**Kick-off: GPS camera quadcopter**

Hobby pilots want to film from the air with the action camera they already own. We will build them a radio-controlled quadcopter with GPS and a damped, tilting camera mount. Plan for 20,000 a year.

**It must take**
- The pilot's camera: 59 x 41 x 21 mm without its lens, 74 g, running on its own cell. Allow another 100 g of accessories on it.
- The pack our dealers stock: 11.1 V, 2.7 Ah, 25C, 105 x 35 x 26 mm, 190 g, with an XT60 plug. It is changed in the field without tools.
- Our existing 2.4 GHz transmitter, which is sold separately.

**Targets**
- Flight time of 0.23 h (about 14 minutes) with the camera, at a cruising draw of 120 W.
- Ready to fly with pack and camera: at most 1.05 kg.
- With the rotors turning, it stays within a 550 mm square. Height at most 225 mm.
- The camera can be set anywhere from level to straight down. Setting it on the ground before take-off is enough. It stays at least 10 mm above a flat floor at every setting.
- No visible rotor shake in the video.
- The pilot can tell nose from tail at dusk.
- GPS position and heading must hold with the motors at full current.

**Abuse it must survive**
- A hard landing on one foot: 50 N upward.
- A foot that snags: 30 N sideways, toward the body.
- A knock on the camera from the front: 20 N.

Use is outdoors in dry weather.

**Cost**
Factory cost at most 95 US dollars, with the pack but without camera and transmitter. Processes and suppliers are open.

The designer's answer:

**What has to be lifted, and by how much air**

I budget 874 g with the camera, so each rotor carries 0.874 x 9.81 / 4 = 2.1 N in a hover. The pack holds 11.1 x 2.7 = 30 Wh. At 120 W that is 0.25 h, so 0.23 h leaves 8% in the cells.

The 550 mm square sets the propellers. With 230 mm discs on a 270 mm motor square, neighbouring discs clear by 40 mm and sweep 500 mm. A 254 mm propeller with the same gap sweeps 548 mm, which leaves 1 mm a side. A 203 mm one needs about 230 / 203 = 1.13 times the power for the same lift. That is 136 W, and the pack would be flat in 0.22 h. I take 230 mm with a pitch of 4.5 inches.

At 2.1 N the ideal power of such a disc is about 10 W, so 40 W for four. The 120 W budget therefore asks for a third of the electrical power to reach the air. I believe that, but it has to be measured.

**Motors**

Full thrust is 7 N a rotor, 28 N in all. With the extra 100 g on the mount that is still nearly three times the weight. I estimate 8,500 rpm and 11.6 A for it. A 950 rpm/V motor gives 0.010 N m an ampere, so the propeller needs 0.116 N m. The 2212 outrunner gives 0.10 N m lasting and 0.12 N m at 12 A for a minute, so full thrust is for climbs and gusts only. Hover takes about 4 A in each motor. The controllers chop the voltage, so the pack gives only about 10 A in all.

Geared brushed motors would be cheaper, but each would have to pass about 100 W through brushes and small teeth. The outrunner drives the propeller directly, on a 6 mm stud with two flats. The clockwise rotors get left-hand studs and nuts, so drag tends to tighten all four. Four motors at 12 A draw 48 A. The pack gives 2.7 x 25 = 67.5 A and the plug is rated for 60 A.

**A shell that is also the frame**

Carbon plates and tubes would make a stiff frame, but they still need a cover, and they are cut and bolted by hand. At 20,000 a year, 60,000 dollars of shell moulds comes to 3 dollars an aircraft in the first year. The cost aim settles it: two ABS shells with 1.5 mm walls, parted at the height of the motors' mounting faces.

Each arm closes into a box about 45 wide and 40 deep at the body, narrowing to 25 wide before the motor. A 7 N thrust bends its root by 7 x 123 mm = 0.86 N m, which is well under 1 MPa in that box. A stepped rim aligns the shells, and 16 screws from below close them. Slots in the arms' flanks and four holes under each motor let air past the speed controllers and windings.

**Where the pack goes**

On top, the pack would lie under the GPS aerial and have to come out past it before every flight. I put it in a bay under the boards, opening at the nose. A door with two squeeze latches swings down on a pin. Guide walls centre the pack, foam pads hold its rear end, and a film tab pulls it out. A moulded roof keeps the soft pack off the solder pins, with 2.7 mm above it, less the thin tab, so it may swell by nearly a tenth.

**Getting the camera to look straight down**

A motorised gimbal would keep the horizon level, but it adds motors, a controller and their mass. The memo only asks for a preset angle, so the cost aim decides for a hand-set hinge: three fingers mesh with two and an M5 thumbscrew squeezes them.

The hinge sets the height of the aircraft. The farthest point of the tilting head is the strap's lower front corner, 54 mm below the axis and 43 mm ahead of it. With its rounding that is 68 mm away. I put the axis 82 mm above the floor, so at least 14 mm remains at every angle. Above it come the lower plate, 10.5 mm of damper, the upper plate and the belly at 110 mm. The seam follows at 152 mm and the propeller nuts end at 201 mm.

Four hollow silicone dampers of about 1 N/mm each carry some 110 g. The vertical bounce is then √(4,000 / 0.11) / 2π = 30 Hz, against rotors at about 80 Hz. A post with a washer hangs through the lower plate and catches it after 2 mm of straight drop, which should come before a damper pulls out.

With the camera level, a 20 N knock acts 31 mm below the hinge, or 0.62 N m. A lightly set hinge slips first. If it is screwed down hard, the lower plate's spine sees 20 x 41 mm = 0.82 N m. Tilted by 45 degrees the camera hangs lowest, and that makes 20 x 53 mm = 1.06 N m. ABS yields near 40 MPa. A spine 18 mm wide with four ribs has a modulus of about 28 mm³ at its weakest section, beside the post's slot, and would see about 30 and 38 MPa. I make it 25 mm wide with six ribs, which gives about 42 mm³, so about 19 and 25 MPa.

**Legs that clear the view and take a snag**

Skids under the narrow belly would stand in the camera's way. Four hollow legs under the arms lean outward by 27 degrees and put the feet on a 200 mm square. They step down in three stages of 19, 16 and 14 mm, as the bending does.

The snag is the worse case. At the root it gives 30 x 130 mm = 3.9 N m on 317 mm³, or 12 MPa. At the top of the second stage it is 30 x 95 mm on 222 mm³, or 13 MPa. The hard landing gives about 10 MPa at both places. The snag pulls each outer flange screw with about 110 N. The feet are soft TPE, pushed over a barb.

**Currents, compass and wires**

The speed controllers sit in the arms, close to their motors. The two feed wires to each run side by side so that their fields cancel. The compass slides into the front right leg with its chip 73 mm down, away from those wires. The GPS module hangs under the dome above a copper foil. The receiver's aerial goes down the rear right leg. The supply leads are clipped in a forked rib, so that plugging in the pack doesn't flex their solder joints.

White lamps in the nose, blue lenses under the front arms and red ones under the rear arms show which way it faces.

**Making and putting together**

At this volume the plastics are injection moulded: ABS for most, PC for the lenses, PA6-GF30 for the propellers, TPE for the feet. That asks for even walls, draft along each mould's opening and gates where nothing seats. One leg mould serves all four corners. The dampers are pressed in silicone, the propeller nuts turned from aluminium, the pads and the pull tab die-cut, the shield foil stamped, and the FR4 circuit boards etched and reflowed. Motors, pack, GPS module, receiver and fasteners are bought.

Arm lenses, LED strips and the bay's roof go into the lower shell first. Motors, speed controllers and main board are soldered together on a jig and laid in as one. On the clockwise rotors the red and black phase wires change places. The motor screws have a dry nylon patch, because liquid thread lock cracks ABS. Then come the flight controller, lamps and legs, and the upper shell with its GPS. Pack, door, camera mount and propellers follow. Propellers, legs and the camera mount can be replaced without opening the shells, except the leg with the compass and the one with the aerial.

**Check against the memo**

- Camera, pack and transmitter: the bay and cradle fit the given sizes, with about 37 x 28.7 mm for the 35 x 26 mm pack and 41.3 mm in the strap for the camera's 41, and a 2.4 GHz receiver is on board. Pairing it is to be tested.
- Extra 100 g: met for thrust, with 28 N against 1.03 x 9.81 = 10.1 N. The hinge's grip and the dampers' sag with it are to be tested.
- Pack change without tools: met. Latches, tab and plug are worked by hand, and the mouth is 43 mm wide for the 35 mm pack.
- 0.23 h at 120 W: missed on paper. At 930 g the power rises to about 120 x (930 / 874)^1.5 = 132 W, which empties the pack in 0.23 h. With a fifth kept in the cells it is 30 x 0.8 / 132 = 0.18 h. Does the buyer accept that, or a bigger pack and bay?
- Mass, 1.05 kg: met at the 874 g budget. My tally piece by piece is nearer 930 g, also inside.
- 550 mm square and 225 mm high: met, at 500 and 201 mm.
- Tilt and 10 mm floor clearance: met as drawn. The hinge turns 111 degrees down where 90 are asked, with 14 mm at the worst angle, less an estimated 1 to 3 mm of sag in the dampers, so 11 mm at least. Dampers a third as stiff sag 3 to 9 mm, which can leave only 14 - 9 = 5 mm, so with them the clearance is missed until the legs grow.
- Landing and snag: met by working, at 10 and 13 MPa in the leg. Doubled for its sharp steps, 26 MPa is still under ABS's 40. Camera knock: to be tested. The lower plate's spine holds by working, at about 19 MPa with the camera level and 25 MPa at 45 degrees. The knock also tips that plate and stretches the front dampers: 820 / 32 / 2 = 13 N on each would be 13 mm if the plates didn't touch first. The post stands near the middle of the four and limits tipping only late, so a stop beside the front dampers has to be worked out, and whether they stay in their holes is to be tested with it. All three are to be confirmed on first mouldings.
- Rotor shake: missed on paper. I estimate the head's highest mode at about 71 Hz, too near the rotors' 80 Hz to be isolated. Dampers a third as stiff bring it to 71 / √3 = 41 Hz, which still passes 1 / ((80 / 41)² - 1) = 36% of the shake, so the video is to be tested with them. They sag more, so how much the legs and the post's travel must grow has to be worked out.
- GPS and heading at full current, and lights at dusk: to be tested.
- Dry outdoor use: to be tested, also for the motors' heat on their ABS seats. The vents rule out rain.
- 20,000 a year: not shown yet. Moulding suits it, but the cycle times for 80,000 legs and the hours of soldering and assembly have to be worked out.
- 95 dollars: not costed. Parts and labour must be priced before release. The moulded shell, the hand-set hinge and the shared leg mould serve it.

**Fingers, fire and a shaky picture**

Two more weak spots can hurt someone. The pack's plug is the only power switch, and it is joined between the front rotors. The pack has no guard of its own, so the flight controller has to land before it is empty, and left plugged in it drains until charging can set it on fire. A push-button electronic switch on the main board, pressed from above through the upper shell, must keep the motors dead during a pack change and cut off a low pack after landing; its heat at 48 A has to be worked out.

The switch, the front stop and the softer dampers with their longer legs and post travel aren't in the model below yet. They hold up its release, and so does the buyer's answer on flight time.

design.py (build123d, millimetres) builds the pieces and their assembly, and ends with product, the parts list, where each made piece names the folder of its shop programs. Its other words: bodies: what moves as one, the first standing still; joins: how the copies of a body hold; joints: a tree, each at 0 in the pose drawn; after: joints that move first; holds_by: the pair that keeps a setting, or hand, or load; stops: copies that meet at the end of a range; cables: drawn only; order: each copy with the way it comes from, and how far; show: about six seconds of the product at work; limbs: a latch, tab or flap that bends as part of its piece; yearly: how many are made in a year; spec: the ratings, loads, sizes and flows of such a product; drives: what moves each axis; tools: tool points with their payload; balances: it walks, flies, swims or balances. Part 1 of 3:

FILE: design.py
"""GPS camera quadcopter with a damped, tilting camera mount. The nose points to -y, the aircraft's left side is +x."""

import functools
import math

from build123d import *


# ---- Layout
MOTOR_PITCH = 270
ARM = MOTOR_PITCH / math.sqrt(2)
ARM_ANGLES = (225, 315, 45, 135)  # front right, front left, rear left, rear right
ROTOR_HANDS = (1, -1, 1, -1)  # 1 turns anticlockwise, seen from above
BLADE_ANGLES = (40, 135, 37, 138)
SEAM_Z = 152
WALL = 1.5
DRAFT = 1
RIB = 0.9
GATE_SINK = 0.6  # a gate's vestige lies this far under a face that seats

# ---- Shells: heights are measured from the seam, places in an arm from the centre along it
BODY_R = 68
SHOULDER_R, SHOULDER_H, DOME_H = 46, 19.5, 33
BOWL_FLAT_R, BOWL_DEPTH = 34, 19
PAD_R = 20
NECK_HALF, NECK_R, ARM_TAPER = 12.4, 30, 6
ARM_STATIONS = (30, 44, 57, 69, 80, 89, 96, 102, 108, 115, 124, 134, 143, 152, 159, 165, 170, 174.5, 178.5, 182, 185, 188, ARM)
# station, height, fullness of the flank, fullness of the crest
ARM_TOP = ((30, 22.5, 0.45, 0.4), (64, 19.5, 0.45, 0.4), (100, 16.5, 0.48, 0.42), (135, 13.3, 0.52, 0.48), (160, 10.4, 0.58, 0.56), (184, 7.6, 0.72, 0.8), (ARM, 7.6, 0.72, 0.8))
ARM_BELLY = ((30, 18, 0.7, 0.7), (64, 20.7, 0.84, 0.88), (94, 20.7, 0.86, 0.92), (110, 17.2, 0.69, 0.7), (135, 14.7, 0.68, 0.68), (160, 13, 0.7, 0.7), (184, 12.5, 0.68, 0.8), (ARM, 12.5, 0.68, 0.8))
SEAM_LEAN = 2
TONGUE_H, TONGUE_OUT, TONGUE_IN, TONGUE_PLAY = 1, 0.8, 1.42, 0.2
MOTOR_HOLE_D = 29.8
VENT_W, VENT_PITCH, VENT_COUNT = 1.6, 5.3, 4
TOP_VENT_FROM, TOP_VENT_TO = (83.5, 6.5), (79.5, 16.2)
LOW_VENT_X, LOW_VENT_IN, LOW_VENT_OUT, LOW_VENT_STEP = 107, 9.5, 15.2, 0.9
ARROW_X, ARROW_D, ARROW_W, ARROW_DEPTH = 167, 7, 1.1, 0.5  # the ring on each arm

# ---- Screws in plastic: ST2.2
TAP_D, TAP_HEAD_D, TAP_HEAD_H, TAP_SHORT, TAP_LONG = 2.2, 4.2, 1.8, 6.5, 9.5
PILOT_D, CLEAR_D, BOSS_D = 1.75, 2.5, 4.6
WELL_D, WELL_FLOOR = 4.8, 1.8
JOINT_Z = -3  # where the two shells' bosses meet
ARM_END_SCREW_X = 170.5
ARM_SCREWS = ((102, -14.4), (102, 14.4), (ARM_END_SCREW_X, 0))  # a driver passes the leg on either side
BODY_SCREWS = [(sx * 56, sy * 17) for sx in (-1, 1) for sy in (-1, 1)]
ARM_RIBS_X = (63, 129, 155)

# ---- Nose lamps
LAMP_X, LAMP_R, LAMP_FRONT_Y, LAMP_ROOT_Y = 21.5, 10.5, -78, -46
LAMP_LIP_R, LAMP_LIP, LAMP_GROOVE = 8.1, 1.4, 2.8
LAMP_FLANGE_R, LAMP_FLANGE = 8.85, 1.3
LAMP_FLAT = LAMP_FLANGE_R - GATE_SINK  # a flat on each flange keeps its gate clear of the shells' groove
LAMP_LENS_R, LAMP_BULGE, LENS_WALL = 7.9, 6, 1.2
REFLECTOR_DEPTH, LED_D = 8, 5

# ---- Arm lights
ARM_LENS_X, ARM_LENS_L, ARM_LENS_W, ARM_LENS_DEPTH = 142.5, 43, 15, 11.3
ARM_LENS_Z, ARM_LENS_RIM, ARM_LENS_SCREW_X = -9.5, 1.2, 117

# ---- Battery bay and door
BELLY_Z = -42
BAY_HALF, BAY_FRONT_Y, BAY_REAR_Y = (26.5, 29.5), (-61.5, -65.5), (61, 62.5)  # at the belly, at the seam
BAY_FRONT_R, BAY_REAR_R = 2, 9
BAY_LEAN = math.degrees(math.atan2(BAY_FRONT_Y[0] - BAY_FRONT_Y[1], -BELLY_Z))
MOUTH_HALF, MOUTH_H, MOUTH_R = 21.5, 30.4, 2.5
GUIDE, GUIDE_TOP = ((23, -34), (19, -26), (19, 8), (19, 44)), -26  # a wall on each side of the battery, flared at the front
ROOF_HALF, ROOF_Y, ROOF_Z, ROOF_T, ROOF_LIP, ROOF_RIB_X = 19.4, (-45, 56.5), -11.8, 1.2, (5, 2.3), 17.5  # the pack may swell by a tenth under it
PAD_SEAT = (19.6, 48.2, -12.4)  # two pads at 45 degrees in the roof's rear end centre the pack and hold it down
CLIP_Y, CLIP_TOP, CLIP_SLOT = -24, -16.5, (2.8, 7.6)  # grips the two supply leads
BATTERY, BATTERY_Y = (35, 105, 26), 3
BATTERY_FRONT_Y = BATTERY_Y - BATTERY[1] / 2
PULL_TAB, PULL_TAB_R, PULL_TAB_OUT = (14, 70, 0.25), 5, 25  # how far it stands out beyond the pack
DOOR_GAP, DOOR_SWING, LATCH_SWING = 0.3, 114, 6
DOOR_RIM = ((24.3, 0.3), (24.3, 29.3), (10, 33.4))
DOOR_DEPTH, DOOR_FACE_LEAN, DOOR_TAPER = 14, 6, 4
LATCH_Y, LATCH_W, LATCH_SLOT, LATCH_ROOT, LATCH_BARB, LATCH_NOSE = 19, 9, 1.1, 12.5, 1.2, 3
LATCH_PAD, LATCH_PAD_AT, LATCH_MARK_AT, RELIEF = (7.6, 8, 2.5), 5.2, (9, 3), 0.2
DOOR_STOP, DOOR_STOP_Y, SHELF_HALF = (22, 5.5), 21.2, 20.7
HINGE_DROP, HINGE_BACK, KNUCKLE_R, KNUCKLE_HALF, KNUCKLE_W = 2.8, 2.5, 2.4, 8.7, 6
HINGE_PIN_D, HINGE_PIN_L, KNURL_D, KNURL_L = 2, 30, 2.25, 4
HINGE_PIN_BORE, KNUCKLE_BORE = HINGE_PIN_D, HINGE_PIN_D + 0.25

# ---- Legs and feet
LEG_X, LEG_SEAT_Z, LEG_LEAN = 80, -21.5, 27
LEG_SEAT, LEG_SEAT_R, LEG_SEAT_H, LEG_SEAT_LEAN = (28, 33), 6, 6, 12
LEG_STAGES = ((40, 19, 18.2), (82, 16.2, 15.3), (121, 13.9, 12.8))  # length from the top, upper and lower diameter
LEG_SPIGOT_D, LEG_LENGTH, LEG_BARB, FOOT_GRIP = 11, 133, 0.22, 0.7
LEG_FLANGE, LEG_EARS, LEG_EAR_R = 3.5, ((-6.5, 10.3), (5, 11.9)), 3.2  # the inner and the outer pair of screws
LEG_FLAT = 4.1  # from the spigot's axis; it keeps the foot's sole level
LEG_CABLE_D = 10  # passes the compass's plug, 8 x 3.2
COMPASS_RAILS, COMPASS_SLOT = ((-39.2, -18, 6.95), (-81.2, -58, 5.8)), 1.15  # root, top and inner edge of the rails in the bore
FOOT_X, FOOT_D, FOOT_SOLE_D, FOOT_H, FOOT_WAIST_H, FOOT_NECK_D, FOOT_WALL = 100 * math.sqrt(2), 52, 45, 16.5, 5.5, 15, 1.6

# ---- Motor, 2212 outrunner; heights from its mounting face, which lies in the seam
MOTOR_D, MOTOR_H, MOTOR_BASE_H = 27.8, 25, 3.5
MOTOR_SCREWS = ((8, 0), (-8, 0), (0, 9.5), (0, -9.5))  # the 16 x 19 M3 pattern
MOTOR_WELL_D, MOTOR_SEAT, MOTOR_SCREW_L = 6.2, 2.6, 6
MOTOR_VENT_D, MOTOR_VENT_R = 4.6, 11  # four holes in the pad let the air through the motor
BELL_Z, BELL_TOP, BELL_WALL, CAP_SEAT_D = 4.5, 19.5, 0.8, 14
STATOR_D, STATOR_Z, STATOR_H, STATOR_TEETH, MAGNETS, AIR_GAP = 22, 6, 12, 12, 14, 0.3
TUBE_D, SHAFT_D, BEARING_D, BEARING_W, BEARING_Z = 9, 3, 7, 3, (0.5, 15)  # bearing 683
STUD_D, STUD_FLATS, STUD_H = 6, 5, 13.5

# ---- Propeller, 9 x 4.5 inch, and its nut
PROP_D, HUB_D, HUB_H = 230, 13, 6.5
HUB_DIMPLE_D, HUB_DIMPLE_Y = 2.6, 4.5
# radius, half the width in plan, blade angle, thickness, height of the middle of the chord
BLADE = ((4, 3.8, 12, 4.3, -0.9), (10, 4.8, 24, 3.8, -1.1), (20, 7, 30, 2.8, -2.4), (32, 9.4, 28, 2.3, -2.9), (50, 11.8, 20, 2.1, -2.1), (70, 12.8, 14.5, 1.9, -1.1),
         (86, 11.7, 12, 1.6, -0.2), (100, 9.2, 10.3, 1.3, 0.3), (109, 6.2, 9.5, 1.1, 0.6), (113.5, 3.5, 9, 1, 0.7), (PROP_D / 2, 1.6, 9, 0.9, 0.7))
BLADE_STATIONS = (4, 7, 11, 16, 22, 29, 37, 46, 56, 66, 76, 86, 94, 101, 106, 110, 112.5, 114.2, PROP_D / 2)
BLADE_EDGE = 0.6
BLADE_ARROW_X, BLADE_ARROW = 26, (9, 1.2, 3.6)  # length, width of the shaft and of the head
NUT_D, NUT_H, NUT_SKIRT, NUT_TIP_R = 12.5, 17.5, 4.5, 2.5
NUT_THREAD, NUT_DRILL_DEPTH = 10, 11.5  # M6, to the tap's tip; the full thread is 7.5 deep and the stud enters 7
NUT_HOLE_D, NUT_HOLE_Z = 2, 14  # for a bar to tighten it with

# ---- Camera mount, in the product's frame
STANDOFF_H, STANDOFF_D, PEG_D, SPOT_FACE = 5, 5.5, 5, 0.7
MOUNT_SCREWS = ((-10, -52), (10, -52), (-22, -3), (22, -3))
PLATE_T, SPINE_W, EYE_D, EYE_HOLE_D = 2.2, 14, 18, 8
EYES = ((-22.5, -42), (22.5, -42), (-40, -10), (40, -10))
CROSS_BAR_Y, CROSS_BAR_W, PEG_Y = -3, 8, -16
LOWER_BAR_Y = 2 * EYES[-1][1] - CROSS_BAR_Y  # the lower plate's rear bar bows forward, clear of the rear screws
BAR_RIBS = ((14.5, -45.4), (14.5, -38.6), (32.2, -6.1), (29.5, 0.1))  # half the length and y of the ribs between the plates
PLATE_RIB, UPPER_RIB_H, LOWER_RIB_H, EYE_RIM_H = 1.3, 4.2, 3, 2.2
LOWER_SPINE_RIBS = (4.5, 8, 11.5)  # three on each side of the anti-drop slot
DAMPER_D, DAMPER_H, DAMPER_FLANGE_D, DAMPER_FLANGE, DAMPER_BORE = 14.5, 10.5, 12, 1.8, 5
DAMPER_WALL, DAMPER_SEAT_D, EYE_LEAD = 1, 8.8, 0.3
KEEPER_Y, KEEPER_SLOT, KEEPER_DROP, WASHER = -29, (7, 9), 2, (9, 3.2, 0.8)  # the anti-drop post; ISO 7093 washer
UPPER_PLATE_Z = SEAM_Z + BELLY_Z - STANDOFF_H - PLATE_T
LOWER_PLATE_Z = UPPER_PLATE_Z - DAMPER_H - PLATE_T
TILT_Y, TILT_Z, TILT_RANGE = -46, 82, [-43.8, 111]
FINGER_T, FINGER_GAP, FINGER_R, TILT_HOLE_D = 3, 3.3, 7.5, 5.3  # the action-camera finger hinge, M5
FINGER_DRAFT, COLLAR_SEAT = 0.55, 0.12
FINGERS_HALF = 1.5 * FINGER_T + FINGER_GAP
NUT_AF, NUT_POCKET = 8, 3.6  # ISO 4032 M5
CAMERA, CAMERA_FRONT_Y, CAMERA_Z = (59, 21, 41), -87, 51
CAMERA_BACK_Y = CAMERA_FRONT_Y + CAMERA[1]
CAMERA_LENS, CAMERA_LENS_D, CAMERA_LENS_H = (15.8, 6.5), 23, 7
CRADLE_W, CRADLE_H, CRADLE_DEPTH = 50, 57, 12  # its rim lies this far behind the camera
CAMERA_PAD, CRADLE_FACE = (34, 24, 3), -2  # sponge rubber, squeezed to 2 by about 40 N
PADDLE_W, PADDLE_H, PADDLE_T, PADDLE_WINDOW = 45, 55, 2.5, (9, 12)
PADDLE_SCREWS = ((-16, 0), (16, 0), (0, -21), (0, 21))
GUSSET_END = 10
STRAP_X, STRAP_W, STRAP_T = -3.2, 15, 2
STRAP_FOOT, STRAP_SCREW = 3, (-4.6, 25.2)
STRAP_INNER, STRAP_TAPER = CAMERA[2] / 2 + 0.15, 2.5  # the legs widen so that the core draws

# ---- Boards
MAIN_SIZE, MAIN_T, MAIN_Z, MAIN_CORNER = 76, 1.6, -7.8, 4
MAIN_SCREWS = [(sx * 34, sy * 19.5) for sx in (-1, 1) for sy in (-1, 1)]
BATTERY_PADS = ((22, -11), (22, -1))  # plus, minus
FEED_PADS = ((43, 7.5), (43, -7.5))  # plus, minus; in the frame of each arm
BATTERY_HOLE_D, FEED_HOLE_D = 3, 1.75
ARM_SOCKET, SOCKET_PITCH, SOCKET_H = (42, 0), 1.25, 4.7
LAMP_SOCKETS, COMPASS_SOCKET, GPS_SOCKET = ((-5, -34), (5, -34)), (-8, -24), (5, -24)
PIN_PITCH, PIN_HOLE_D, PIN_SIDE = 2.54, 1, 0.64
ROW_PINS, ROW_Y = 12, 6 * PIN_PITCH
ROW_H, ROW_DEPTH, ROW_SLOT, PIN_OUT, PIN_TAIL = 8.5, 6.5, 0.9, 6, 3  # the standard 2.54 mm socket and header
FC_SIZE, FC_T, FC_SCREWS, FC_LIFT = (34, 36), 1.2, ((13.6, -10.6), (-13.6, 10.6)), 0.3  # its posts hold it just off the sockets
FC_Z = MAIN_Z + MAIN_T + ROW_H + PIN_PITCH + FC_LIFT
BAROMETER, BAROMETER_FOAM = (10.5, 6.5), (7, 7, 4)  # open cells keep draught and light off the sensor
COMPASS_T, COMPASS_HEAD, COMPASS_TAIL, COMPASS_PLAY = 1, (36, 15), (78, 12.3), 0.3  # length from the leg's top, and width
COMPASS_PLUG_X, COMPASS_CHIP_X = 11, 73
RECEIVER_AT, RECEIVER_SIZE, RECEIVER_PINS, RECEIVER_H = (-28, 0), (18, 30, 1), 4, 5
ESC_X, ESC_W, ESC_T, ESC_SCREW_X, ESC_PEG_X = (85.5, 169), 19, 1.2, 99.5, 108
ESC_FEED_PADS, ESC_SIGNAL_PADS = ((88.5, 6.2), (88.5, -6.2)), ((104, -7), (106.8, -7))
ESC_PHASE_PADS = ((126.5, 0), (135, 0), (143.5, 0))
STRIP_X, STRIP_W, STRIP_T, STRIP_PADS = (113.5, 161), 11, 0.8, ((129, 1.4), (129, -1.4))
GPS_SIZE, GPS_T, GPS_Z, GPS_SCREW_X, GPS_PATCH = (40, 32), 1.2, 21.5, 16.5, (25, 4)
FOIL_D, FOIL_T, FOIL_Z, FOIL_HOLE, FOIL_HOLE_D = 62, 0.2, 17.5, (7, -21), 11
BATTERY_PAD, FOAM_R = (16, 10, 6), 2  # sponge rubber; the one behind the pack is squeezed to 4.5 by about 6 N
PLUG, PLUG_Y = (11, 16, 8), -54.5  # each half of the XT60 pair
BALANCE_PLUG, BALANCE_AT, BALANCE_PITCH = (5.7, 7.5, 12.3), (-21.3, -40.5), 2.5  # JST XH, four poles


LOW, HIGH = (Align.CENTER, Align.CENTER, Align.MIN), (Align.CENTER, Align.CENTER, Align.MAX)
ARMS = [Rot(0, 0, angle) for angle in ARM_ANGLES]
MOUTH = Plane((0, BAY_FRONT_Y[0], BELLY_Z), x_dir=(1, 0, 0), z_dir=(0, -math.cos(math.radians(BAY_LEAN)), -math.sin(math.radians(BAY_LEAN))))
HINGE = MOUTH.from_local_coords((0, -HINGE_DROP, -HINGE_BACK))


def tan(degrees):
    return math.tan(math.radians(degrees))


def in_arms(*shapes):
    """The shapes of one arm, turned into all four."""
    return [shape.rotate(Axis.Z, angle, transform=True) for angle in ARM_ANGLES for shape in shapes]


def faired(rows, x):
    """The values at x on smooth curves that pass through the rows and never overshoot them."""
    k = max(i for i in range(len(rows) - 1) if i == 0 or rows[i][0] <= x)
    step = rows[k + 1][0] - rows[k][0]
    t, values = (x - rows[k][0]) / step, []
    for c in range(1, len(rows[0])):
        rates = [(b[c] - a[c]) / (b[0] - a[0]) for a, b in zip(rows, rows[1:])]
        slopes = [rates[0], *(2 * p * q / (p + q) if p * q > 0 else 0 for p, q in zip(rates, rates[1:])), rates[-1]]
        values.append((1 + 2 * t) * (1 - t) ** 2 * rows[k][c] + t * t * (3 - 2 * t) * rows[k + 1][c] + step * t * (1 - t) * ((1 - t) * slopes[k] - t * slopes[k + 1]))
    return values


def post(d, start, end, lean=DRAFT):
    """A drafted post or core pin on the z axis, d across at its free end, wider at its start."""
    wide = d / 2 + abs(end - start) * tan(lean)
    with BuildPart() as pin:
        with BuildSketch(Plane.XZ):
            Polygon((0, start), (wide, start), (d / 2, end), (0, end), align=None)
        revolve(axis=Axis.Z)
    return pin.part


def boss(root, face, pilot):
    """A screw boss from its root to its face, with a blind pilot hole."""
    with BuildPart() as screw_boss:
        add(post(BOSS_D, root, face))
        add(post(PILOT_D - 0.1, face, face + math.copysign(pilot, root - face), 0.5), mode=Mode.SUBTRACT)
    return screw_boss.part


def rib(a, b, root, edge, thick=RIB):
    """A drafted rib from a to b in plan, from the height of its root to that of its free edge."""
    a, b, grown = Vector(a), Vector(b), 2 * abs(edge - root) * tan(0.6)
    with BuildPart() as web:
        with BuildSketch():
            Rectangle((b - a).length + grown, thick + grown)
        extrude(amount=abs(edge - root), taper=0.6)
    return Pos((a + b) / 2 + Vector(0, 0, root)) * Rot(0, 0, math.degrees(math.atan2((b - a).Y, (b - a).X))) * Rot(180 * (edge < root), 0, 0) * web.part


def vent(a, b, side):
    """The steel blade that forms a vent slot from a to b in plan; it comes from the outside."""
    with BuildPart() as blade:
        for z, width in ((side * 1.5, VENT_W - 0.2), (side * 22, VENT_W + 0.25)):
            with BuildSketch(Plane.XY.offset(z)):
                SlotCenterPoint(((a[0] + b[0]) / 2, (a[1] + b[1]) / 2), b, width)
        loft(ruled=True)
    return blade.part


# ---------------------------------------------------------------- the skin of both shells
NECK_X = ARM - math.sqrt((PAD_R + NECK_R) ** 2 - (NECK_HALF + NECK_R) ** 2)


def arm_half_width(x, inset):
    """In plan an arm tapers straight, runs through a hollow neck and flares into the round motor pad."""
    r = NECK_R + inset
    if x < NECK_X - r * math.sin(math.radians(ARM_TAPER)):
        return NECK_HALF + NECK_R - r / math.cos(math.radians(ARM_TAPER)) + (NECK_X - x) * tan(ARM_TAPER)
    if x < ARM - (ARM - NECK_X) * (PAD_R - inset) / (PAD_R + NECK_R):
        return NECK_HALF + NECK_R - math.sqrt(r ** 2 - (x - NECK_X) ** 2)
    return math.sqrt((PAD_R - inset) ** 2 - (x - ARM) ** 2)


def arm_flank(x, side, inset):
    """Control points of an arm's section, from the seam to the crest."""
    high, flank, crest = faired(ARM_TOP if side > 0 else ARM_BELLY, x)
    w, h = arm_half_width(x, inset), high - inset
    return [(w, 0), (w - flank * h * tan(SEAM_LEAN), side * flank * h), (crest * w, side * h), (0, side * h)]


def hood_profile(inset):
    """Radius and y along a lamp hood: the outside, or the room with its groove for the lamp."""
    if inset < WALL:
        return [(LAMP_R - inset, LAMP_ROOT_Y), (LAMP_R - inset, LAMP_FRONT_Y + 0.9 + inset), (LAMP_R - 0.7 - inset, LAMP_FRONT_Y + 0.2 + inset), (LAMP_LIP_R - 1, LAMP_FRONT_Y - 0.1 + inset)]
    r, front = LAMP_R - WALL, LAMP_FRONT_Y + LAMP_LIP
    back = front + LAMP_GROOVE
    return [(r, LAMP_ROOT_Y + 2), (r, back + 1.5), (LAMP_LIP_R, back + 1.2), (LAMP_LIP_R, back + 0.1), (r, back), (r, front), (LAMP_LIP_R, front - 0.1), (LAMP_LIP_R, LAMP_FRONT_Y - 2)]


@functools.cache
def arm_body(side, inset):
    with BuildPart() as arm:
        for x in ARM_STATIONS:
            flank = arm_flank(x, side, inset)
            with BuildSketch(Plane.YZ.offset(x)):
                with BuildLine():
                    Bezier(*flank)
                    Bezier(*[(-y, z) for y, z in flank[::-1]])
                    Line((-flank[0][0], 0), flank[0])
                make_face()
        loft()
        with BuildSketch(Plane.YZ.offset(ARM)):
            with BuildLine():
                Bezier(*flank)
                Polyline(flank[-1], (0, 0), flank[0])
            make_face()
        revolve(axis=Axis((ARM, 0, 0), (0, 0, -1)), revolution_arc=180)
        if side < 0 and inset == 0:
            add(leg_seat())
    return arm.part


def leg_seat():
    """The flat pad under an arm's root that the leg's flange bears on."""
    with BuildPart() as seat:
        with BuildSketch():
            RectangleRounded(*LEG_SEAT, LEG_SEAT_R)
        extrude(amount=LEG_SEAT_H, taper=LEG_SEAT_LEAN)
    return Pos(LEG_X - 1, 0, LEG_SEAT_Z + LEG_SEAT_H) * Rot(180, 0, 0) * seat.part


def bay_body(inset):
    with BuildPart() as bay:
        for z in (BELLY_Z + inset, 0):
            half, front, rear = (a + (b - a) * (1 - z / BELLY_Z) for a, b in (BAY_HALF, BAY_FRONT_Y, BAY_REAR_Y))
            with BuildSketch(Plane.XY.offset(z)):
                with Locations((0, (front + rear) / 2)):
                    Rectangle(2 * (half - inset), rear - front - 2 * inset)
        loft(ruled=True)
        for end, radius in ((-1, BAY_REAR_R), (0, BAY_FRONT_R)):
            fillet(bay.edges().filter_by(lambda edge: edge.bounding_box().size.Z > 30).group_by(Axis.Y)[end], radius - inset)
    return bay.part


@functools.cache
def centre_body(side, inset):
    """The round body with the lamp hoods: shoulder and dome above the seam, bowl and battery bay below it."""
    r = BODY_R - inset
    with BuildPart() as body:
        with BuildSketch(Plane.XZ):
            with BuildLine():
                if side > 0:
                    crease, top = (SHOULDER_R - 0.4 * inset, SHOULDER_H - inset), DOME_H - inset
                    Bezier((r, 0), (r - 9 * tan(SEAM_LEAN), 9 - 0.4 * inset), (58 - 0.7 * inset, 16 - 0.8 * inset), crease)
                    TangentArc((0, top), crease, tangent=(1, 0))
                    Polyline((0, top), (0, 0), (r, 0))
                else:
                    floor = inset - BOWL_DEPTH
                    Bezier((r, 0), (r - 10 * tan(SEAM_LEAN), -10 + 0.5 * inset), (54 - 0.5 * inset, floor), (BOWL_FLAT_R, floor))
                    Polyline((BOWL_FLAT_R, floor), (0, floor), (0, 0), (r, 0))
            make_face()
        revolve(axis=Axis.Z)
        if side < 0:
            add(bay_body(inset))
        hood = hood_profile(inset)
        for x in (-LAMP_X, LAMP_X):
            with BuildSketch():
                Polygon(*[(x + radius, y) for radius, y in [(0, hood[-1][1]), *hood[::-1], (0, hood[0][1])]], align=None)
            revolve(axis=Axis((x, 0, 0), (0, -side, 0)), revolution_arc=180)
    return body.part


@functools.cache
def skin(side, inset=0):
    """All that lies above (1) or below (-1) the seam, less inset all round."""
    with BuildPart() as whole:
        add(centre_body(side, inset))
        add(in_arms(arm_body(side, inset)))
    return whole.part


def seam_outline(inset):
    """The shells' outline in the seam, less inset."""
    straight = NECK_X - (NECK_R + inset) * math.sin(math.radians(ARM_TAPER))
    flare = ARM - (ARM - NECK_X) * (PAD_R - inset) / (PAD_R + NECK_R)
    root, neck, pad = [(x, arm_half_width(x, inset)) for x in (ARM_STATIONS[0], straight, flare)]
    with BuildSketch() as arm:
        with BuildLine():
            Polyline((root[0], 0), root, neck)
            RadiusArc(neck, pad, -NECK_R - inset)
            RadiusArc(pad, (ARM + PAD_R - inset, 0), PAD_R - inset)
            mirror(about=Plane.XZ)
        make_face()
    with BuildSketch() as plan:
        Circle(BODY_R - inset)
        add([place * arm.sketch for place in ARMS])
        with Locations((-LAMP_X, LAMP_ROOT_Y), (LAMP_X, LAMP_ROOT_Y)):
            Rectangle(2 * (LAMP_R - inset), LAMP_ROOT_Y - LAMP_FRONT_Y - LAMP_LIP - LAMP_GROOVE - 1 - inset, align=(Align.CENTER, Align.MAX))
    return plan.sketch


# ---------------------------------------------------------------- upper shell
def upper_arm_openings():
    blades = [vent(*[(x + k * VENT_PITCH, way * y) for x, y in (TOP_VENT_FROM, TOP_VENT_TO)], 1) for k in range(VENT_COUNT) for way in (-1, 1)]
    return [*blades, Pos(ARM, 0) * post(MOTOR_HOLE_D, 12, 1.5, 2)]


def turning_arrow(hand):
    """The ring that is sunk into an arm's crest."""
    crest, r = faired(ARM_TOP, ARROW_X)[0], (ARROW_D - ARROW_W) / 2
    slope = faired(ARM_TOP, ARROW_X - 1)[0] - crest
    with BuildPart() as mark:
        with BuildSketch(Plane((ARROW_X, 0, crest - ARROW_DEPTH), x_dir=(1, 0, -slope), z_dir=(slope, 0, 1))):
            Circle(ARROW_D / 2)
            Circle(ARROW_D / 2 - ARROW_W, mode=Mode.SUBTRACT)
            Polygon((0, 0), (ARROW_D, 0), (ARROW_D / 3, hand * ARROW_D), align=None, mode=Mode.SUBTRACT)
            Polygon((r - 1.2, 0), (r + 1.2, 0), (r - 0.5, hand * 2), align=None)
        extrude(amount=2, dir=(0, 0, 1))
    return mark.part


def make_upper_shell():
    reach = TAP_LONG - WELL_FLOOR + 1
    with BuildPart() as shell:
        add(skin(1))
        add(skin(1, WALL), mode=Mode.SUBTRACT)
        extrude(seam_outline(TONGUE_OUT - TONGUE_PLAY), TONGUE_H + TONGUE_PLAY, dir=(0, 0, 1), mode=Mode.SUBTRACT)
        # bosses for the shell screws
        arm_bosses = [(Pos(x, y) * boss(18, JOINT_Z, reach)) - beyond_arm_wall() for x, y in ARM_SCREWS]
        # a rib on the outer boss holds the speed controller's end down
        holder = rib((ARM_END_SCREW_X - 3.9, 0), (ARM_END_SCREW_X - 1.6, 0), 12, JOINT_Z + ESC_T) - beyond_arm_wall()
        add(in_arms(*arm_bosses, holder))
        add([(Pos(x, y) * boss(18, JOINT_Z, reach + 4.5)) - beyond_wall() for x, y in BODY_SCREWS])
        # bosses for the GPS module and the ring that carries its shield
        add([(Pos(x, 0) * boss(DOME_H, GPS_Z + GPS_T, TAP_SHORT - GPS_T + 1)) - beyond_wall() for x in (-GPS_SCREW_X, GPS_SCREW_X)])
        with BuildSketch(Plane.XZ):
            outer, inner, dome_r = FOIL_D / 2, FOIL_D / 2 - RIB, (SHOULDER_R ** 2 / (DOME_H - SHOULDER_H) + DOME_H - SHOULDER_H) / 2
            in_wall = lambda r: (r, DOME_H - WALL / 2 - dome_r + math.sqrt(dome_r ** 2 - r ** 2))
            Polygon((inner, FOIL_Z), (outer, FOIL_Z), in_wall(outer + 0.12), in_wall(inner - 0.12), align=None)
        revolve(axis=Axis.Z)
        add(in_arms(*upper_arm_openings()), mode=Mode.SUBTRACT)
        add([turn * turning_arrow(hand) for turn, hand in zip(ARMS, ROTOR_HANDS)], mode=Mode.SUBTRACT)
    return shell.part


@functools.cache
def beyond_wall():
    """What lies outside the middle of the dome's wall; it trims the bosses under the dome."""
    with BuildPart() as outside:
        Cylinder(BODY_R - 3, DOME_H + 5, align=LOW)
        add(centre_body(1, WALL / 2), mode=Mode.SUBTRACT)
    return outside.part


@functools.cache
def beyond_arm_wall():
    """What lies outside an upper arm's wall, all but its innermost layer."""
    with BuildPart() as outside:
        with Locations((BODY_R, 0)):
            Box(ARM - BODY_R - 5, 2 * BODY_R, DOME_H, align=(Align.MIN, Align.CENTER, Align.MIN))
        add(arm_body(1, WALL - 0.4), mode=Mode.SUBTRACT)
    return outside.part


# ---------------------------------------------------------------- lower shell
def screw_well(d, floor, hole, top, root=-25):
    """The core pin of a screw that goes in from below: a well for its head and the hole above it."""
    return post(d, root, top - floor, 0.6) + post(hole, top - floor - 0.1, top + 0.1)


def arm_lens_outline(grow):
    with BuildSketch() as plan:
        Ellipse(ARM_LENS_L / 2 + grow, ARM_LENS_W / 2 + grow)
    return plan.sketch


def arm_lens_plug(grow, top, bottom, lean):
    with BuildPart() as plug:
        for z, more in ((top, 0), (bottom, (top - bottom) * tan(lean))):
            with BuildSketch(Plane.XY.offset(z)):
                with Locations((ARM_LENS_X, 0)):
                    add(arm_lens_outline(grow + more))
        loft(ruled=True)
    return plug.part


LEG_SCREWS = [(LEG_X + x, way * y) for x, y in LEG_EARS for way in (-1, 1)]
LEG_PILOT = TAP_LONG - LEG_FLANGE + 1


def lower_arm_room():
    """The room in a lower arm, less all that stands in it."""
    root = LEG_SEAT_Z - 1
    with BuildPart() as room:
        add(arm_body(-1, WALL))
        standing = [Pos(x, y) * post(WELL_D + 2.4, root, JOINT_Z, 0.6) for x, y in ARM_SCREWS]
        standing += [Pos(x, y) * post(MOTOR_WELL_D + 2.6, -14, 0, 0.6) for x, y in ((ARM + u, v) for u, v in MOTOR_SCREWS)]
        standing += [Pos(x, y) * post(BOSS_D, root, LEG_SEAT_Z + LEG_PILOT + 1.2) for x, y in LEG_SCREWS]
        standing += [rib((x, y + math.copysign(1.6, y)), (x, math.copysign(25, y)), root, LEG_SEAT_Z + LEG_PILOT + 0.6) for x, y in LEG_SCREWS]
        standing += [Pos(ESC_SCREW_X, 0) * boss(root, JOINT_Z, 14), Pos(ARM_LENS_SCREW_X, 0) * boss(root, ARM_LENS_Z, TAP_SHORT - 1)]
        standing += [rib((ESC_PEG_X, -BOSS_D / 2), (ESC_PEG_X, BOSS_D / 2), root, JOINT_Z + ESC_T + 1, 1.1)]
        standing += [arm_lens_plug(ARM_LENS_RIM, ARM_LENS_Z, -18, DRAFT)]
        # ribs tie the motor's posts to each other and to the wall, and stiffen the flanks
        standing += [Pos(ARM, 0) * post(12, -14, -10.1, 5)]
        ring = [(ARM + u, v) for u, v in (MOTOR_SCREWS[k] for k in (0, 2, 1, 3))]
        standing += [rib(a, b, -14, -1) for a, b in zip(ring, ring[1:] + ring[:1])]
        standing += [rib((ARM + u, v), (ARM + 2.6 * u, 2.2 * v), -14, -1) for u, v in MOTOR_SCREWS if u >= 0]
        standing += [rib((ARM_END_SCREW_X, 0), ring[2], -14, JOINT_Z - 1)]
        standing += [rib((x, way * (arm_half_width(x, WALL) - 3.5)), (x, way * 25), root, JOINT_Z) for x in ARM_RIBS_X for way in (-1, 1)]
        add(standing, mode=Mode.SUBTRACT)
    return room.part


def lower_arm_pins(grow=0):
    """The pins that come from below in each arm: screw wells and the pilot holes for the leg."""
    pins = [Pos(x, y) * screw_well(WELL_D + grow, WELL_FLOOR - grow, CLEAR_D + grow, JOINT_Z) for x, y in ARM_SCREWS]
    pins += [Pos(ARM + u, v) * screw_well(MOTOR_WELL_D + grow, MOTOR_SEAT - grow, 3.3 + grow, 0, -15) for u, v in MOTOR_SCREWS]
    return pins + [Pos(x, y) * post(PILOT_D - 0.1 + grow, LEG_SEAT_Z - 0.1, LEG_SEAT_Z + LEG_PILOT + grow, 0.5) for x, y in LEG_SCREWS]


def lower_arm_openings():
    blades = [vent((x + 1.5, way * LOW_VENT_IN), (x, way * (LOW_VENT_OUT - k * LOW_VENT_STEP)), -1) for k in range(VENT_COUNT) for x in [LOW_VENT_X + k * VENT_PITCH] for way in (-1, 1)]
    air = [Pos(ARM, 0) * Rot(0, 0, angle) * Pos(MOTOR_VENT_R, 0) * post(MOTOR_VENT_D, -14, -7) for angle in ARM_ANGLES]
    return [*blades, *air, arm_lens_plug(0.15, ARM_LENS_Z + 0.1, -19, -0.6), Pos(LEG_X, 0) * post(LEG_CABLE_D, LEG_SEAT_Z - 1, LEG_SEAT_Z + 4), *lower_arm_pins()]


def body_pins(grow=0):
    return [Pos(x, y) * screw_well(WELL_D + grow, WELL_FLOOR - grow, CLEAR_D + grow, JOINT_Z) for x, y in BODY_SCREWS]


def bay_mouth(length):
    """The opening that the battery passes, its sill level with the floor, with a notch for each latch of the door."""
    sill = WALL / math.cos(math.radians(BAY_LEAN)) - (WALL + 0.1) * tan(BAY_LEAN)
    with BuildPart() as mouth:
        with BuildSketch(MOUTH.offset(-WALL - 0.1)):
            with Locations((0, (sill + MOUTH_H) / 2)):
                RectangleRounded(2 * MOUTH_HALF, MOUTH_H - sill, MOUTH_R)
            with Locations((0, LATCH_Y)):
                Rectangle(2 * (DOOR_RIM[0][0] + DOOR_GAP), LATCH_W + 1.8)
        extrude(amount=length, dir=(0, -1, 0))
    return mouth.part


def hinge_lug():
    with BuildPart() as lug:
        with BuildSketch(Plane.YZ.offset(KNUCKLE_HALF + DOOR_GAP)):
            with Locations((HINGE.Y, HINGE.Z)):
                Circle(KNUCKLE_R)
            Polygon((HINGE.Y - KNUCKLE_R, HINGE.Z), (HINGE.Y + KNUCKLE_R, HINGE.Z), (HINGE.Y + KNUCKLE_R + 0.1, BELLY_Z + 0.5), (HINGE.Y - KNUCKLE_R - 0.1, BELLY_Z + 0.5), align=None)
            with Locations((HINGE.Y, HINGE.Z)):
                Circle(HINGE_PIN_BORE / 2, mode=Mode.SUBTRACT)
        extrude(amount=KNUCKLE_W)
    return lug.part


def make_lower_shell():
    floor = BELLY_Z + WALL
    with BuildPart() as room:
        add(centre_body(-1, WALL))
        add(in_arms(lower_arm_room()))
        # posts for the shell screws, and bosses for the bay's roof and the main board
        standing = [Pos(x, y) * post(WELL_D + 2.4, -BOWL_DEPTH, JOINT_Z, 0.6) for x, y in BODY_SCREWS]
        standing += [Pos(x, y) * boss(-BOWL_DEPTH - 2, MAIN_Z - ROOF_T, 7.5) for x, y in MAIN_SCREWS]
        # the battery's guide walls, tied to the bay's sides
        for way in (-1, 1):
            flare, front, middle, rear = [(way * x, y) for x, y in GUIDE]
            standing += [rib(flare, front, BELLY_Z, GUIDE_TOP), rib(front, rear, BELLY_Z, GUIDE_TOP)]
            standing += [rib((x, y), (way * BAY_HALF[1], y), BELLY_Z, GUIDE_TOP) for x, y in (flare, middle, rear)]
        # a forked rib takes the supply leads' pull and flexing off their solder joints
        fork = rib((GUIDE[1][0], CLIP_Y), (BAY_HALF[1], CLIP_Y), BELLY_Z, CLIP_TOP, 1.1)
        standing += [fork - rib((BATTERY_PADS[0][0], CLIP_Y - 2), (BATTERY_PADS[0][0], CLIP_Y + 2), CLIP_TOP, CLIP_TOP - CLIP_SLOT[1], CLIP_SLOT[0] - 0.1)]
        add(standing, mode=Mode.SUBTRACT)
    with BuildPart() as shell:
        add(skin(-1))
        add(room.part, mode=Mode.SUBTRACT)
        # the tongue of the stepped rim
        with BuildSketch():
            add(seam_outline(TONGUE_OUT))
            add(seam_outline(TONGUE_IN), mode=Mode.SUBTRACT)
            with Locations((0, LAMP_FRONT_Y)):
                Rectangle(2 * (LAMP_X + LAMP_R), 2 * (LAMP_LIP + LAMP_GROOVE + 3), mode=Mode.SUBTRACT)
        extrude(amount=TONGUE_H)
        # stand-offs and a locating peg for the camera mount
        add([Pos(x, y) * post(STANDOFF_D, floor - 0.5, BELLY_Z - STANDOFF_H, 2) for x, y in MOUNT_SCREWS])
        add(Pos(0, PEG_Y) * post(PEG_D - 1, floor - 0.5, BELLY_Z - STANDOFF_H - PLATE_T, 0.6))
        add([hinge_lug(), mirror(hinge_lug(), Plane.YZ, mode=Mode.PRIVATE)])
        add(bay_mouth(WALL + 0.5), mode=Mode.SUBTRACT)
        holes = [Pos(x, y) * post(PILOT_D - 0.1, BELLY_Z - STANDOFF_H, floor - 0.9, 0.5) for x, y in MOUNT_SCREWS]
        add([*holes, *body_pins(), *in_arms(*lower_arm_openings())], mode=Mode.SUBTRACT)
    return shell.part


def roof_underside():
    """The bay's roof from the side, as (y, z): a lip at its front leads the battery in."""
    (front, rear), (run, rise) = ROOF_Y, ROOF_LIP
    return [(front, ROOF_Z + rise), (front + run, ROOF_Z), (rear, ROOF_Z)]


def pad_seat():
    """The ridge and the outer corner of the roof's wing that a pad is stuck under, as (x, z)."""
    x, _, z = PAD_SEAT
    half = (BATTERY_PAD[1] / 2 + 0.3) / math.sqrt(2)
    return (x - half, z + half), (x + half, z - half)


def make_bay_roof():
    """It keeps the soft pack off the main board's pins, and two posts on it carry the flight controller."""
    top, socket_d = ROOF_Z + ROOF_T, BOSS_D + 0.3
    arm_x, arm_y = MAIN_SCREWS[-1]
    with BuildPart() as roof:
        with BuildSketch(Plane.YZ):
            Polygon(*roof_underside(), *[(y, z + ROOF_T) for y, z in roof_underside()[::-1]], align=None)
        extrude(amount=ROOF_HALF, both=True)
        # each pad lies in a pocket, whose front wall shields its glued edge
        (x0, z0), (x1, z1) = pad_seat()
        rise, skin_t, start = z0 - ROOF_Z, ROOF_T * math.sqrt(2), 2 * PAD_SEAT[1] - ROOF_Y[1]
        wing = [(x0 - rise - skin_t, ROOF_Z), (x0, z0 + skin_t), (x1 + skin_t / 2, z1 + skin_t / 2), (x1, z1), (x0 + rise, ROOF_Z)]
        pocket = [(x0 - rise, ROOF_Z), (x0, z0), (x0 + rise, ROOF_Z)]
        for outline, front, mode in ((wing, start - ROOF_T, Mode.ADD), (pocket, start, Mode.SUBTRACT)):
            with BuildSketch(Plane.XZ.offset(-ROOF_Y[1])):
                Polygon(*outline, align=None)
                mirror(about=Plane.YZ)
            extrude(amount=ROOF_Y[1] - front, mode=mode)
        # four arms end in caps, which sit on the bosses under the board
        with BuildSketch(Plane.XY.offset(ROOF_Z)):
            with Locations((0, -arm_y), (0, arm_y)):
                Rectangle(2 * arm_x, socket_d + ROOF_T)
        extrude(amount=ROOF_T)
        add([rib((-arm_x, y), (arm_x, y), top, MAIN_Z) for y in (-arm_y, arm_y)])
        add([rib((x, 2 - MAIN_SIZE / 2), (x, start - 0.4), top, MAIN_Z) for x in (-ROOF_RIB_X, ROOF_RIB_X)])
        add([Pos(x, y) * post(socket_d + 2 * ROOF_T, ROOF_Z, MAIN_Z) for x, y in MAIN_SCREWS])
        add([Pos(x, y) * (post(socket_d, ROOF_Z, MAIN_Z - ROOF_T, 3) + post(CLEAR_D, ROOF_Z, MAIN_Z)) for x, y in MAIN_SCREWS], mode=Mode.SUBTRACT)
        pilot = TAP_SHORT - FC_T + 1
        add([Pos(x, y) * boss(top, FC_Z, pilot) for x, y in FC_SCREWS])
        add([Pos(x, y) * post(CLEAR_D, ROOF_Z, FC_Z - pilot - ROOF_T) for x, y in FC_SCREWS], mode=Mode.SUBTRACT)
    return roof.part


# ---------------------------------------------------------------- battery door; z points out of the bay's mouth, y up along it
DOOR_FACE_PLANE = Plane((0, 0, DOOR_DEPTH), x_dir=(1, 0, 0), z_dir=(0, -tan(DOOR_FACE_LEAN), 1))
LATCH_X = DOOR_RIM[0][0]
LATCH_CATCH_Z = -WALL - 0.03


def door_body(inset):
    with BuildPart() as cup:
        corners = [(x - inset * across, y + inset * up) for (x, y), across, up in zip(DOOR_RIM, (1, 1, 0.2), (1, -0.68, -1))]
        with BuildSketch(Plane.XY.offset(DOOR_GAP)) as outline:
            Polygon(*corners, *[(-x, y) for x, y in corners[::-1]], align=None)
            fillet(outline.vertices(), 3.8 - inset)
        extrude(amount=DOOR_DEPTH + 4, taper=DOOR_TAPER)
        split(bisect_by=DOOR_FACE_PLANE.offset(-inset), keep=Keep.BOTTOM)
        fillet(cup.faces().sort_by(Axis.Z)[-1].edges(), 1.9 - inset)
    return cup.part


def door_stop():
    """A hollow post that meets the battery's front above the plugs, with a shelf on each side that stops a latch before it yields."""
    face = Plane(MOUTH.to_local_coords(Vector(0, BATTERY_FRONT_Y, BELLY_Z)), x_dir=(1, 0, 0), z_dir=(0, tan(BAY_LEAN), 1))
    tip, root = face.origin.Z - MOUTH_H * tan(BAY_LEAN), DOOR_DEPTH + 3
    shelf_y = DOOR_STOP_Y + (RIB - DOOR_STOP[1]) / 2
    with BuildPart() as stop:
        for inset, taper, mode in ((0, -0.55, Mode.ADD), (RIB, 0.55, Mode.SUBTRACT)):
            with BuildSketch(Plane.XY.offset(tip)):
                with Locations((0, DOOR_STOP_Y)):
                    RectangleRounded(DOOR_STOP[0] - 2 * inset, DOOR_STOP[1] - 2 * inset, 1.5 - inset)
            extrude(amount=root - tip, taper=taper, mode=mode)
        add([rib((way * (DOOR_STOP[0] / 2 - 1.5), shelf_y), (way * SHELF_HALF, shelf_y), root, LATCH_CATCH_Z - LATCH_NOSE) for way in (-1, 1)])
        split(bisect_by=face, keep=Keep.TOP)
        split(bisect_by=DOOR_FACE_PLANE.offset(-WALL / 2), keep=Keep.BOTTOM)
    return stop.part


def make_battery_door():
    with BuildPart() as door:
        add(door_body(0))
        add(door_body(WALL), mode=Mode.SUBTRACT)
        # a slot on each side of a latch frees it from the side wall
        with BuildSketch(Plane.YZ):
            with Locations(*[(LATCH_Y + way * (LATCH_W + LATCH_SLOT) / 2, 0) for way in (-1, 1)]):
                Trapezoid(LATCH_SLOT + 0.3, LATCH_ROOT, 89.4, align=(Align.CENTER, Align.MIN))
        extrude(amount=LATCH_X + 1, both=True, mode=Mode.SUBTRACT)
        # the latches run on into the bay and hook behind its frame
        for way in (-1, 1):
            with BuildSketch(Plane.XZ.offset(-LATCH_Y)):
                hook = [(LATCH_X - WALL, DOOR_GAP), (LATCH_X - WALL + 0.1, LATCH_CATCH_Z - LATCH_NOSE), (LATCH_X - 0.4, LATCH_CATCH_Z - LATCH_NOSE),
                        (LATCH_X + LATCH_BARB, LATCH_CATCH_Z - 0.4), (LATCH_X + LATCH_BARB, LATCH_CATCH_Z), (LATCH_X, LATCH_CATCH_Z), (LATCH_X, DOOR_GAP)]
                Polygon(*[(way * x, z) for x, z in hook[::way]], align=None)
            extrude(amount=LATCH_W / 2 - 0.15, both=True)
        # a finger pad stands on each latch, and a small pointer under it
        for way in (-1, 1):
            with BuildSketch(Plane((way * LATCH_X, 0, DOOR_GAP), x_dir=(0, way, 0), z_dir=(way, 0, tan(DOOR_TAPER)))):
                with Locations((way * LATCH_Y, LATCH_PAD_AT)):
                    RectangleRounded(*LATCH_PAD)
                with Locations((way * LATCH_MARK_AT[0], LATCH_MARK_AT[1])):
                    RegularPolygon(2.4, 3, rotation=90)
            extrude(amount=RELIEF, both=True)
        add(door_stop())
        with BuildSketch(Plane.YZ):
            with Locations((-HINGE_DROP, -HINGE_BACK)):
                Circle(KNUCKLE_R)
            Polygon((-HINGE_DROP, -HINGE_BACK), (KNUCKLE_R - HINGE_DROP, -HINGE_BACK), (KNUCKLE_R - HINGE_DROP + 0.1, DOOR_GAP), (1, DOOR_GAP), (1.3, 4.5), (-HINGE_DROP - 1.5, -HINGE_BACK + 1.8), align=None)
            with Locations((-HINGE_DROP, -HINGE_BACK)):
                Circle(KNUCKLE_BORE / 2, mode=Mode.SUBTRACT)
        extrude(amount=KNUCKLE_HALF, both=True)
    return door.part


# ---------------------------------------------------------------- lamps; z points along the beam
def make_lamp_lens():
    with BuildPart() as lens:
        with BuildSketch(Plane.XZ):
            with BuildLine():
                rim, top = LAMP_FLANGE + LAMP_LIP + 0.2, LAMP_FLANGE + LAMP_LIP + LAMP_BULGE - 1.5
                Polyline((LAMP_LENS_R - LENS_WALL - 0.1, rim - 0.7), (LAMP_LENS_R - LENS_WALL, 0), (LAMP_FLANGE_R, 0), (LAMP_FLANGE_R, LAMP_FLANGE), (LAMP_LENS_R, LAMP_FLANGE), (LAMP_LENS_R - 0.05, rim))
                TangentArc((0, top), (LAMP_LENS_R - 0.05, rim), tangent=(1, 0))
                Line((0, top), (0, top - LENS_WALL))
                TangentArc((0, top - LENS_WALL), (LAMP_LENS_R - LENS_WALL - 0.1, rim - 0.7), tangent=(1, 0))
            make_face()
        revolve(axis=Axis.Z)
        split(bisect_by=Plane.YZ.offset(LAMP_FLAT), keep=Keep.BOTTOM)
    return lens.part


def make_lamp_reflector():
    """The cup behind the lens, with a seat for a 5 mm LED."""
    mouth, seat = LAMP_LENS_R - LENS_WALL, LED_D / 2 + 0.08
    with BuildPart() as cup:
        with BuildSketch(Plane.XZ):
            with BuildLine():
                Polyline((mouth, 0), (LAMP_FLANGE_R, 0), (LAMP_FLANGE_R, -LAMP_FLANGE), (mouth + 1.1, -LAMP_FLANGE))
                TangentArc((mouth + 1.1, -LAMP_FLANGE), (seat + 1.3, 1 - REFLECTOR_DEPTH), tangent=(-0.2, -1))
                Polyline((seat + 1.3, 1 - REFLECTOR_DEPTH), (seat + 1.2, -REFLECTOR_DEPTH - 1), (seat + 0.3, -REFLECTOR_DEPTH - 1), (seat, -REFLECTOR_DEPTH - 0.7), (seat, 1.8 - REFLECTOR_DEPTH))
                TangentArc((mouth, 0), (seat, 1.8 - REFLECTOR_DEPTH), tangent=(-0.15, -1))
            make_face()
        revolve(axis=Axis.Z)
        split(bisect_by=Plane.YZ.offset(LAMP_FLAT), keep=Keep.BOTTOM)
    return cup.part


def arm_lens_blister(inset):
    with BuildPart() as blister:
        skirt = 4.5
        levels = [(ARM_LENS_RIM * bool(inset), 1.012 + 0.035 * inset), (-skirt / 2, 0.992 + 0.018 * inset), *((-skirt - (ARM_LENS_DEPTH - skirt - inset) * math.sin(t), 0.98 * math.cos(t)) for t in map(math.radians, (4, 22, 40, 56, 70, 82)))]
        for z, size in levels:
            with BuildSketch(Plane.XY.offset(z)):
                Ellipse((ARM_LENS_L / 2 - 0.2 - 1.6 * inset) * size, (ARM_LENS_W / 2 - 0.05 - inset) * size)
        loft()
    return blister.part


def make_arm_lens():
    tab = ARM_LENS_SCREW_X - ARM_LENS_X
    with BuildPart() as lens:
        with BuildSketch():
            add(arm_lens_outline(ARM_LENS_RIM))
            SlotCenterPoint((tab + 3, 0), (tab, 0), 6)
            with Locations((tab, 0)):
                Circle(CLEAR_D / 2, mode=Mode.SUBTRACT)
        extrude(amount=ARM_LENS_RIM)
        add(arm_lens_blister(0))
        add(arm_lens_blister(LENS_WALL), mode=Mode.SUBTRACT)
        # a pin under the speed controller takes a push on the far end
        add(Pos(ARM_LENS_L / 2 + 0.05, 0) * post(1.8, ARM_LENS_RIM, JOINT_Z - ARM_LENS_Z - 0.1))
    return lens.part


# ---------------------------------------------------------------- leg and foot
LEG_TOP = Plane((0, 0, 0), x_dir=(math.cos(math.radians(LEG_LEAN)), 0, -math.sin(math.radians(LEG_LEAN))), z_dir=(math.sin(math.radians(LEG_LEAN)), 0, math.cos(math.radians(LEG_LEAN))))
LEG_IN_ARM = Pos(LEG_X, 0, LEG_SEAT_Z) * Rot(0, -LEG_LEAN, 0)
LEG_IN_FOOT = Pos(-FOOT_X, 0, SEAM_Z) * LEG_IN_ARM

def leg_bore_profile(inset):
    """Radius and height of the leg's core: it follows the three stages down."""
    (s1, a1, b1), (s2, a2, b2), (s3, a3, b3) = LEG_STAGES
    stages = [(a1, 0), (b1, 3 - s1), (a2, 0.8 - s1), (b2, 3 - s2), (a3, 0.8 - s2), (b3, 4 - s3), (LEG_SPIGOT_D, 1 - s3), (LEG_SPIGOT_D - 0.25, inset + 0.3 - LEG_LENGTH)]
    return [(0, 8), (a1 / 2 - inset + 0.09, 8), *((d / 2 - inset, z) for d, z in stages[1:]), (0, stages[-1][1])]


def leg_room():
    """The leg's core. Two pairs of rails on each side take the compass's edges, and a floor its end."""
    wall, shoulder = WALL - 0.1, LEG_STAGES[-1][0]
    with BuildPart() as room:
        with BuildSketch(Plane.XZ):
            Polygon(*leg_bore_profile(wall), align=None)
        revolve(axis=Axis.Z)
        for root, top, inner in COMPASS_RAILS:
            y = (COMPASS_SLOT + RIB) / 2 + (top - root) * tan(0.6)
            add([rib((sx * inner, sy * y), (sx * (inner + 2), sy * y), root, top) for sx in (-1, 1) for sy in (-1, 1)], mode=Mode.SUBTRACT)
        add([rib((sx * (inner - 0.15), 0), (sx * (inner + 2), 0), root, -COMPASS_TAIL[0], COMPASS_SLOT + RIB) for sx in (-1, 1)], mode=Mode.SUBTRACT)
        # the wall stays even behind the spigot's flat
        with BuildSketch(Plane.YZ):
            Polygon((LEG_SPIGOT_D / 2, 3.5 - shoulder), (LEG_FLAT - wall + 0.1, 0.8 - shoulder), (LEG_FLAT - wall - 0.05, -LEG_LENGTH), (LEG_SPIGOT_D / 2, -LEG_LENGTH), align=None)
        extrude(amount=LEG_SPIGOT_D, both=True, mode=Mode.SUBTRACT)
    return room.part


def spigot_flat(less):
    """What the flat takes off the spigot, or leaves standing in the foot's socket."""
    return Pos(0, LEG_FLAT - less, -LEG_STAGES[-1][0]) * Box(LEG_SPIGOT_D, 3, LEG_LENGTH, align=(Align.CENTER, Align.MIN, Align.MAX), mode=Mode.PRIVATE)


def make_leg():
    """A hollow post along -z, in three stages; its flange lies level in the product."""
    (s1, a1, b1), (s2, a2, b2), (s3, a3, b3) = LEG_STAGES
    along, skew = -LEG_FLANGE / math.cos(math.radians(LEG_LEAN)), LEG_FLANGE * tan(LEG_LEAN)
    with BuildPart() as leg:
        with BuildSketch(Plane.XZ):
            stages = [(a1 + 0.16, 8), (b1, 0.5 - s1), (b1 - 0.8, -s1), (a2, -s1), (b2, 0.5 - s2), (b2 - 0.8, -s2), (a3, -s2), (b3, -s3)]
            # the spigot has a barb ring that bites into the foot
            neck = LEG_SPIGOT_D - 0.08
            spigot = [(LEG_SPIGOT_D + 0.1, -s3), (neck, 5.5 - LEG_LENGTH), (neck + 2 * LEG_BARB, 5.2 - LEG_LENGTH), (LEG_SPIGOT_D - 0.22, 0.8 - LEG_LENGTH), (LEG_SPIGOT_D - 1.4, -LEG_LENGTH)]
            Polygon((0, 8), *[(d / 2, z) for d, z in stages + spigot], (0, -LEG_LENGTH), align=None)
        revolve(axis=Axis.Z)
        split(bisect_by=LEG_TOP, keep=Keep.BOTTOM)
        # the flange and its four screw slots
        (x0, y0), (x1, y1) = LEG_EARS
        for z, less in ((0, 0), (along, 0.1)):
            with BuildSketch(Plane((0, 0, z), LEG_TOP.x_dir, LEG_TOP.z_dir)):
                Ellipse(a1 / 2 / math.cos(math.radians(LEG_LEAN)) + 0.9 - less, a1 / 2 + 0.9 - less)
                for way in (-1, 1):
                    SlotCenterPoint(((x0 + x1 - skew) / 2, way * (y0 + y1) / 2), (x1 - skew / 3, way * y1), 2 * (LEG_EAR_R - less))
        loft(ruled=True)
        for at in [(x - skew / 2, way * y) for x, y in LEG_EARS for way in (-1, 1)]:
            for z, more in ((0, 0), (along, 0.12)):
                with BuildSketch(Plane((0, 0, z), LEG_TOP.x_dir, LEG_TOP.z_dir)):
                    with Locations(at):
                        SlotCenterToCenter(skew, CLEAR_D + more)
            loft(ruled=True, mode=Mode.SUBTRACT)
        add([leg_room(), spigot_flat(0)], mode=Mode.SUBTRACT)
    return leg.part


def foot_dome(inset):
    r = FOOT_D / 2 - inset
    with BuildPart() as dome:
        with BuildSketch(Plane.XZ):
            with BuildLine():
                sole = (FOOT_SOLE_D / 2 - 1.3 * inset, 0)
                Bezier(sole, (r - 1, 1.5 + 0.3 * inset), (r, FOOT_WAIST_H - 2), (r, FOOT_WAIST_H))
                Bezier((r, FOOT_WAIST_H), (r, FOOT_WAIST_H + 5.5 - 0.6 * inset), (13, FOOT_H - inset), (0, FOOT_H - inset))
                Polyline((0, FOOT_H - inset), (0, 0), sole)
            make_face()
        revolve(axis=Axis.Z)
    return dome.part


def make_foot():
    shoulder = LEG_STAGES[-1][0]
    with BuildPart() as room:
        add(foot_dome(FOOT_WALL))
        # a cross of ribs carries the socket to the floor; they lean with the leg, along which the mould opens
        add([LEG_IN_FOOT * Rot(0, 0, angle) * rib((-FOOT_D, 0), (FOOT_D, 0), -shoulder, -shoulder - deep, thick) for angle, deep, thick in ((0, 38, 0.9), (90, 26, 1.1))], mode=Mode.SUBTRACT)
    with BuildPart() as foot:
        add(foot_dome(0))
        add(room.part, mode=Mode.SUBTRACT)
        add(LEG_IN_FOOT * post(FOOT_NECK_D - 0.6, -LEG_LENGTH - FOOT_WALL - 0.3, -shoulder))
        add(LEG_IN_FOOT * (post(LEG_SPIGOT_D - FOOT_GRIP, -shoulder, -LEG_LENGTH - 0.3, 0.6) - spigot_flat(FOOT_GRIP / 2)), mode=Mode.SUBTRACT)
    return foot.part


# ---------------------------------------------------------------- propeller and nut
def blade_chord(r, hand):
    """The trailing and the leading edge of the blade at radius r, as (y, z), and its thickness."""
    half, angle, thick, height = faired(BLADE, r)
    return (-hand * half, height - half * tan(angle)), (hand * half, height + half * tan(angle)), thick


def stud_section(play):
    with BuildSketch() as section:
        Circle(STUD_D / 2 + play)
        Rectangle(STUD_D + 2, STUD_FLATS + 2 * play, mode=Mode.INTERSECT)
    return section.sketch
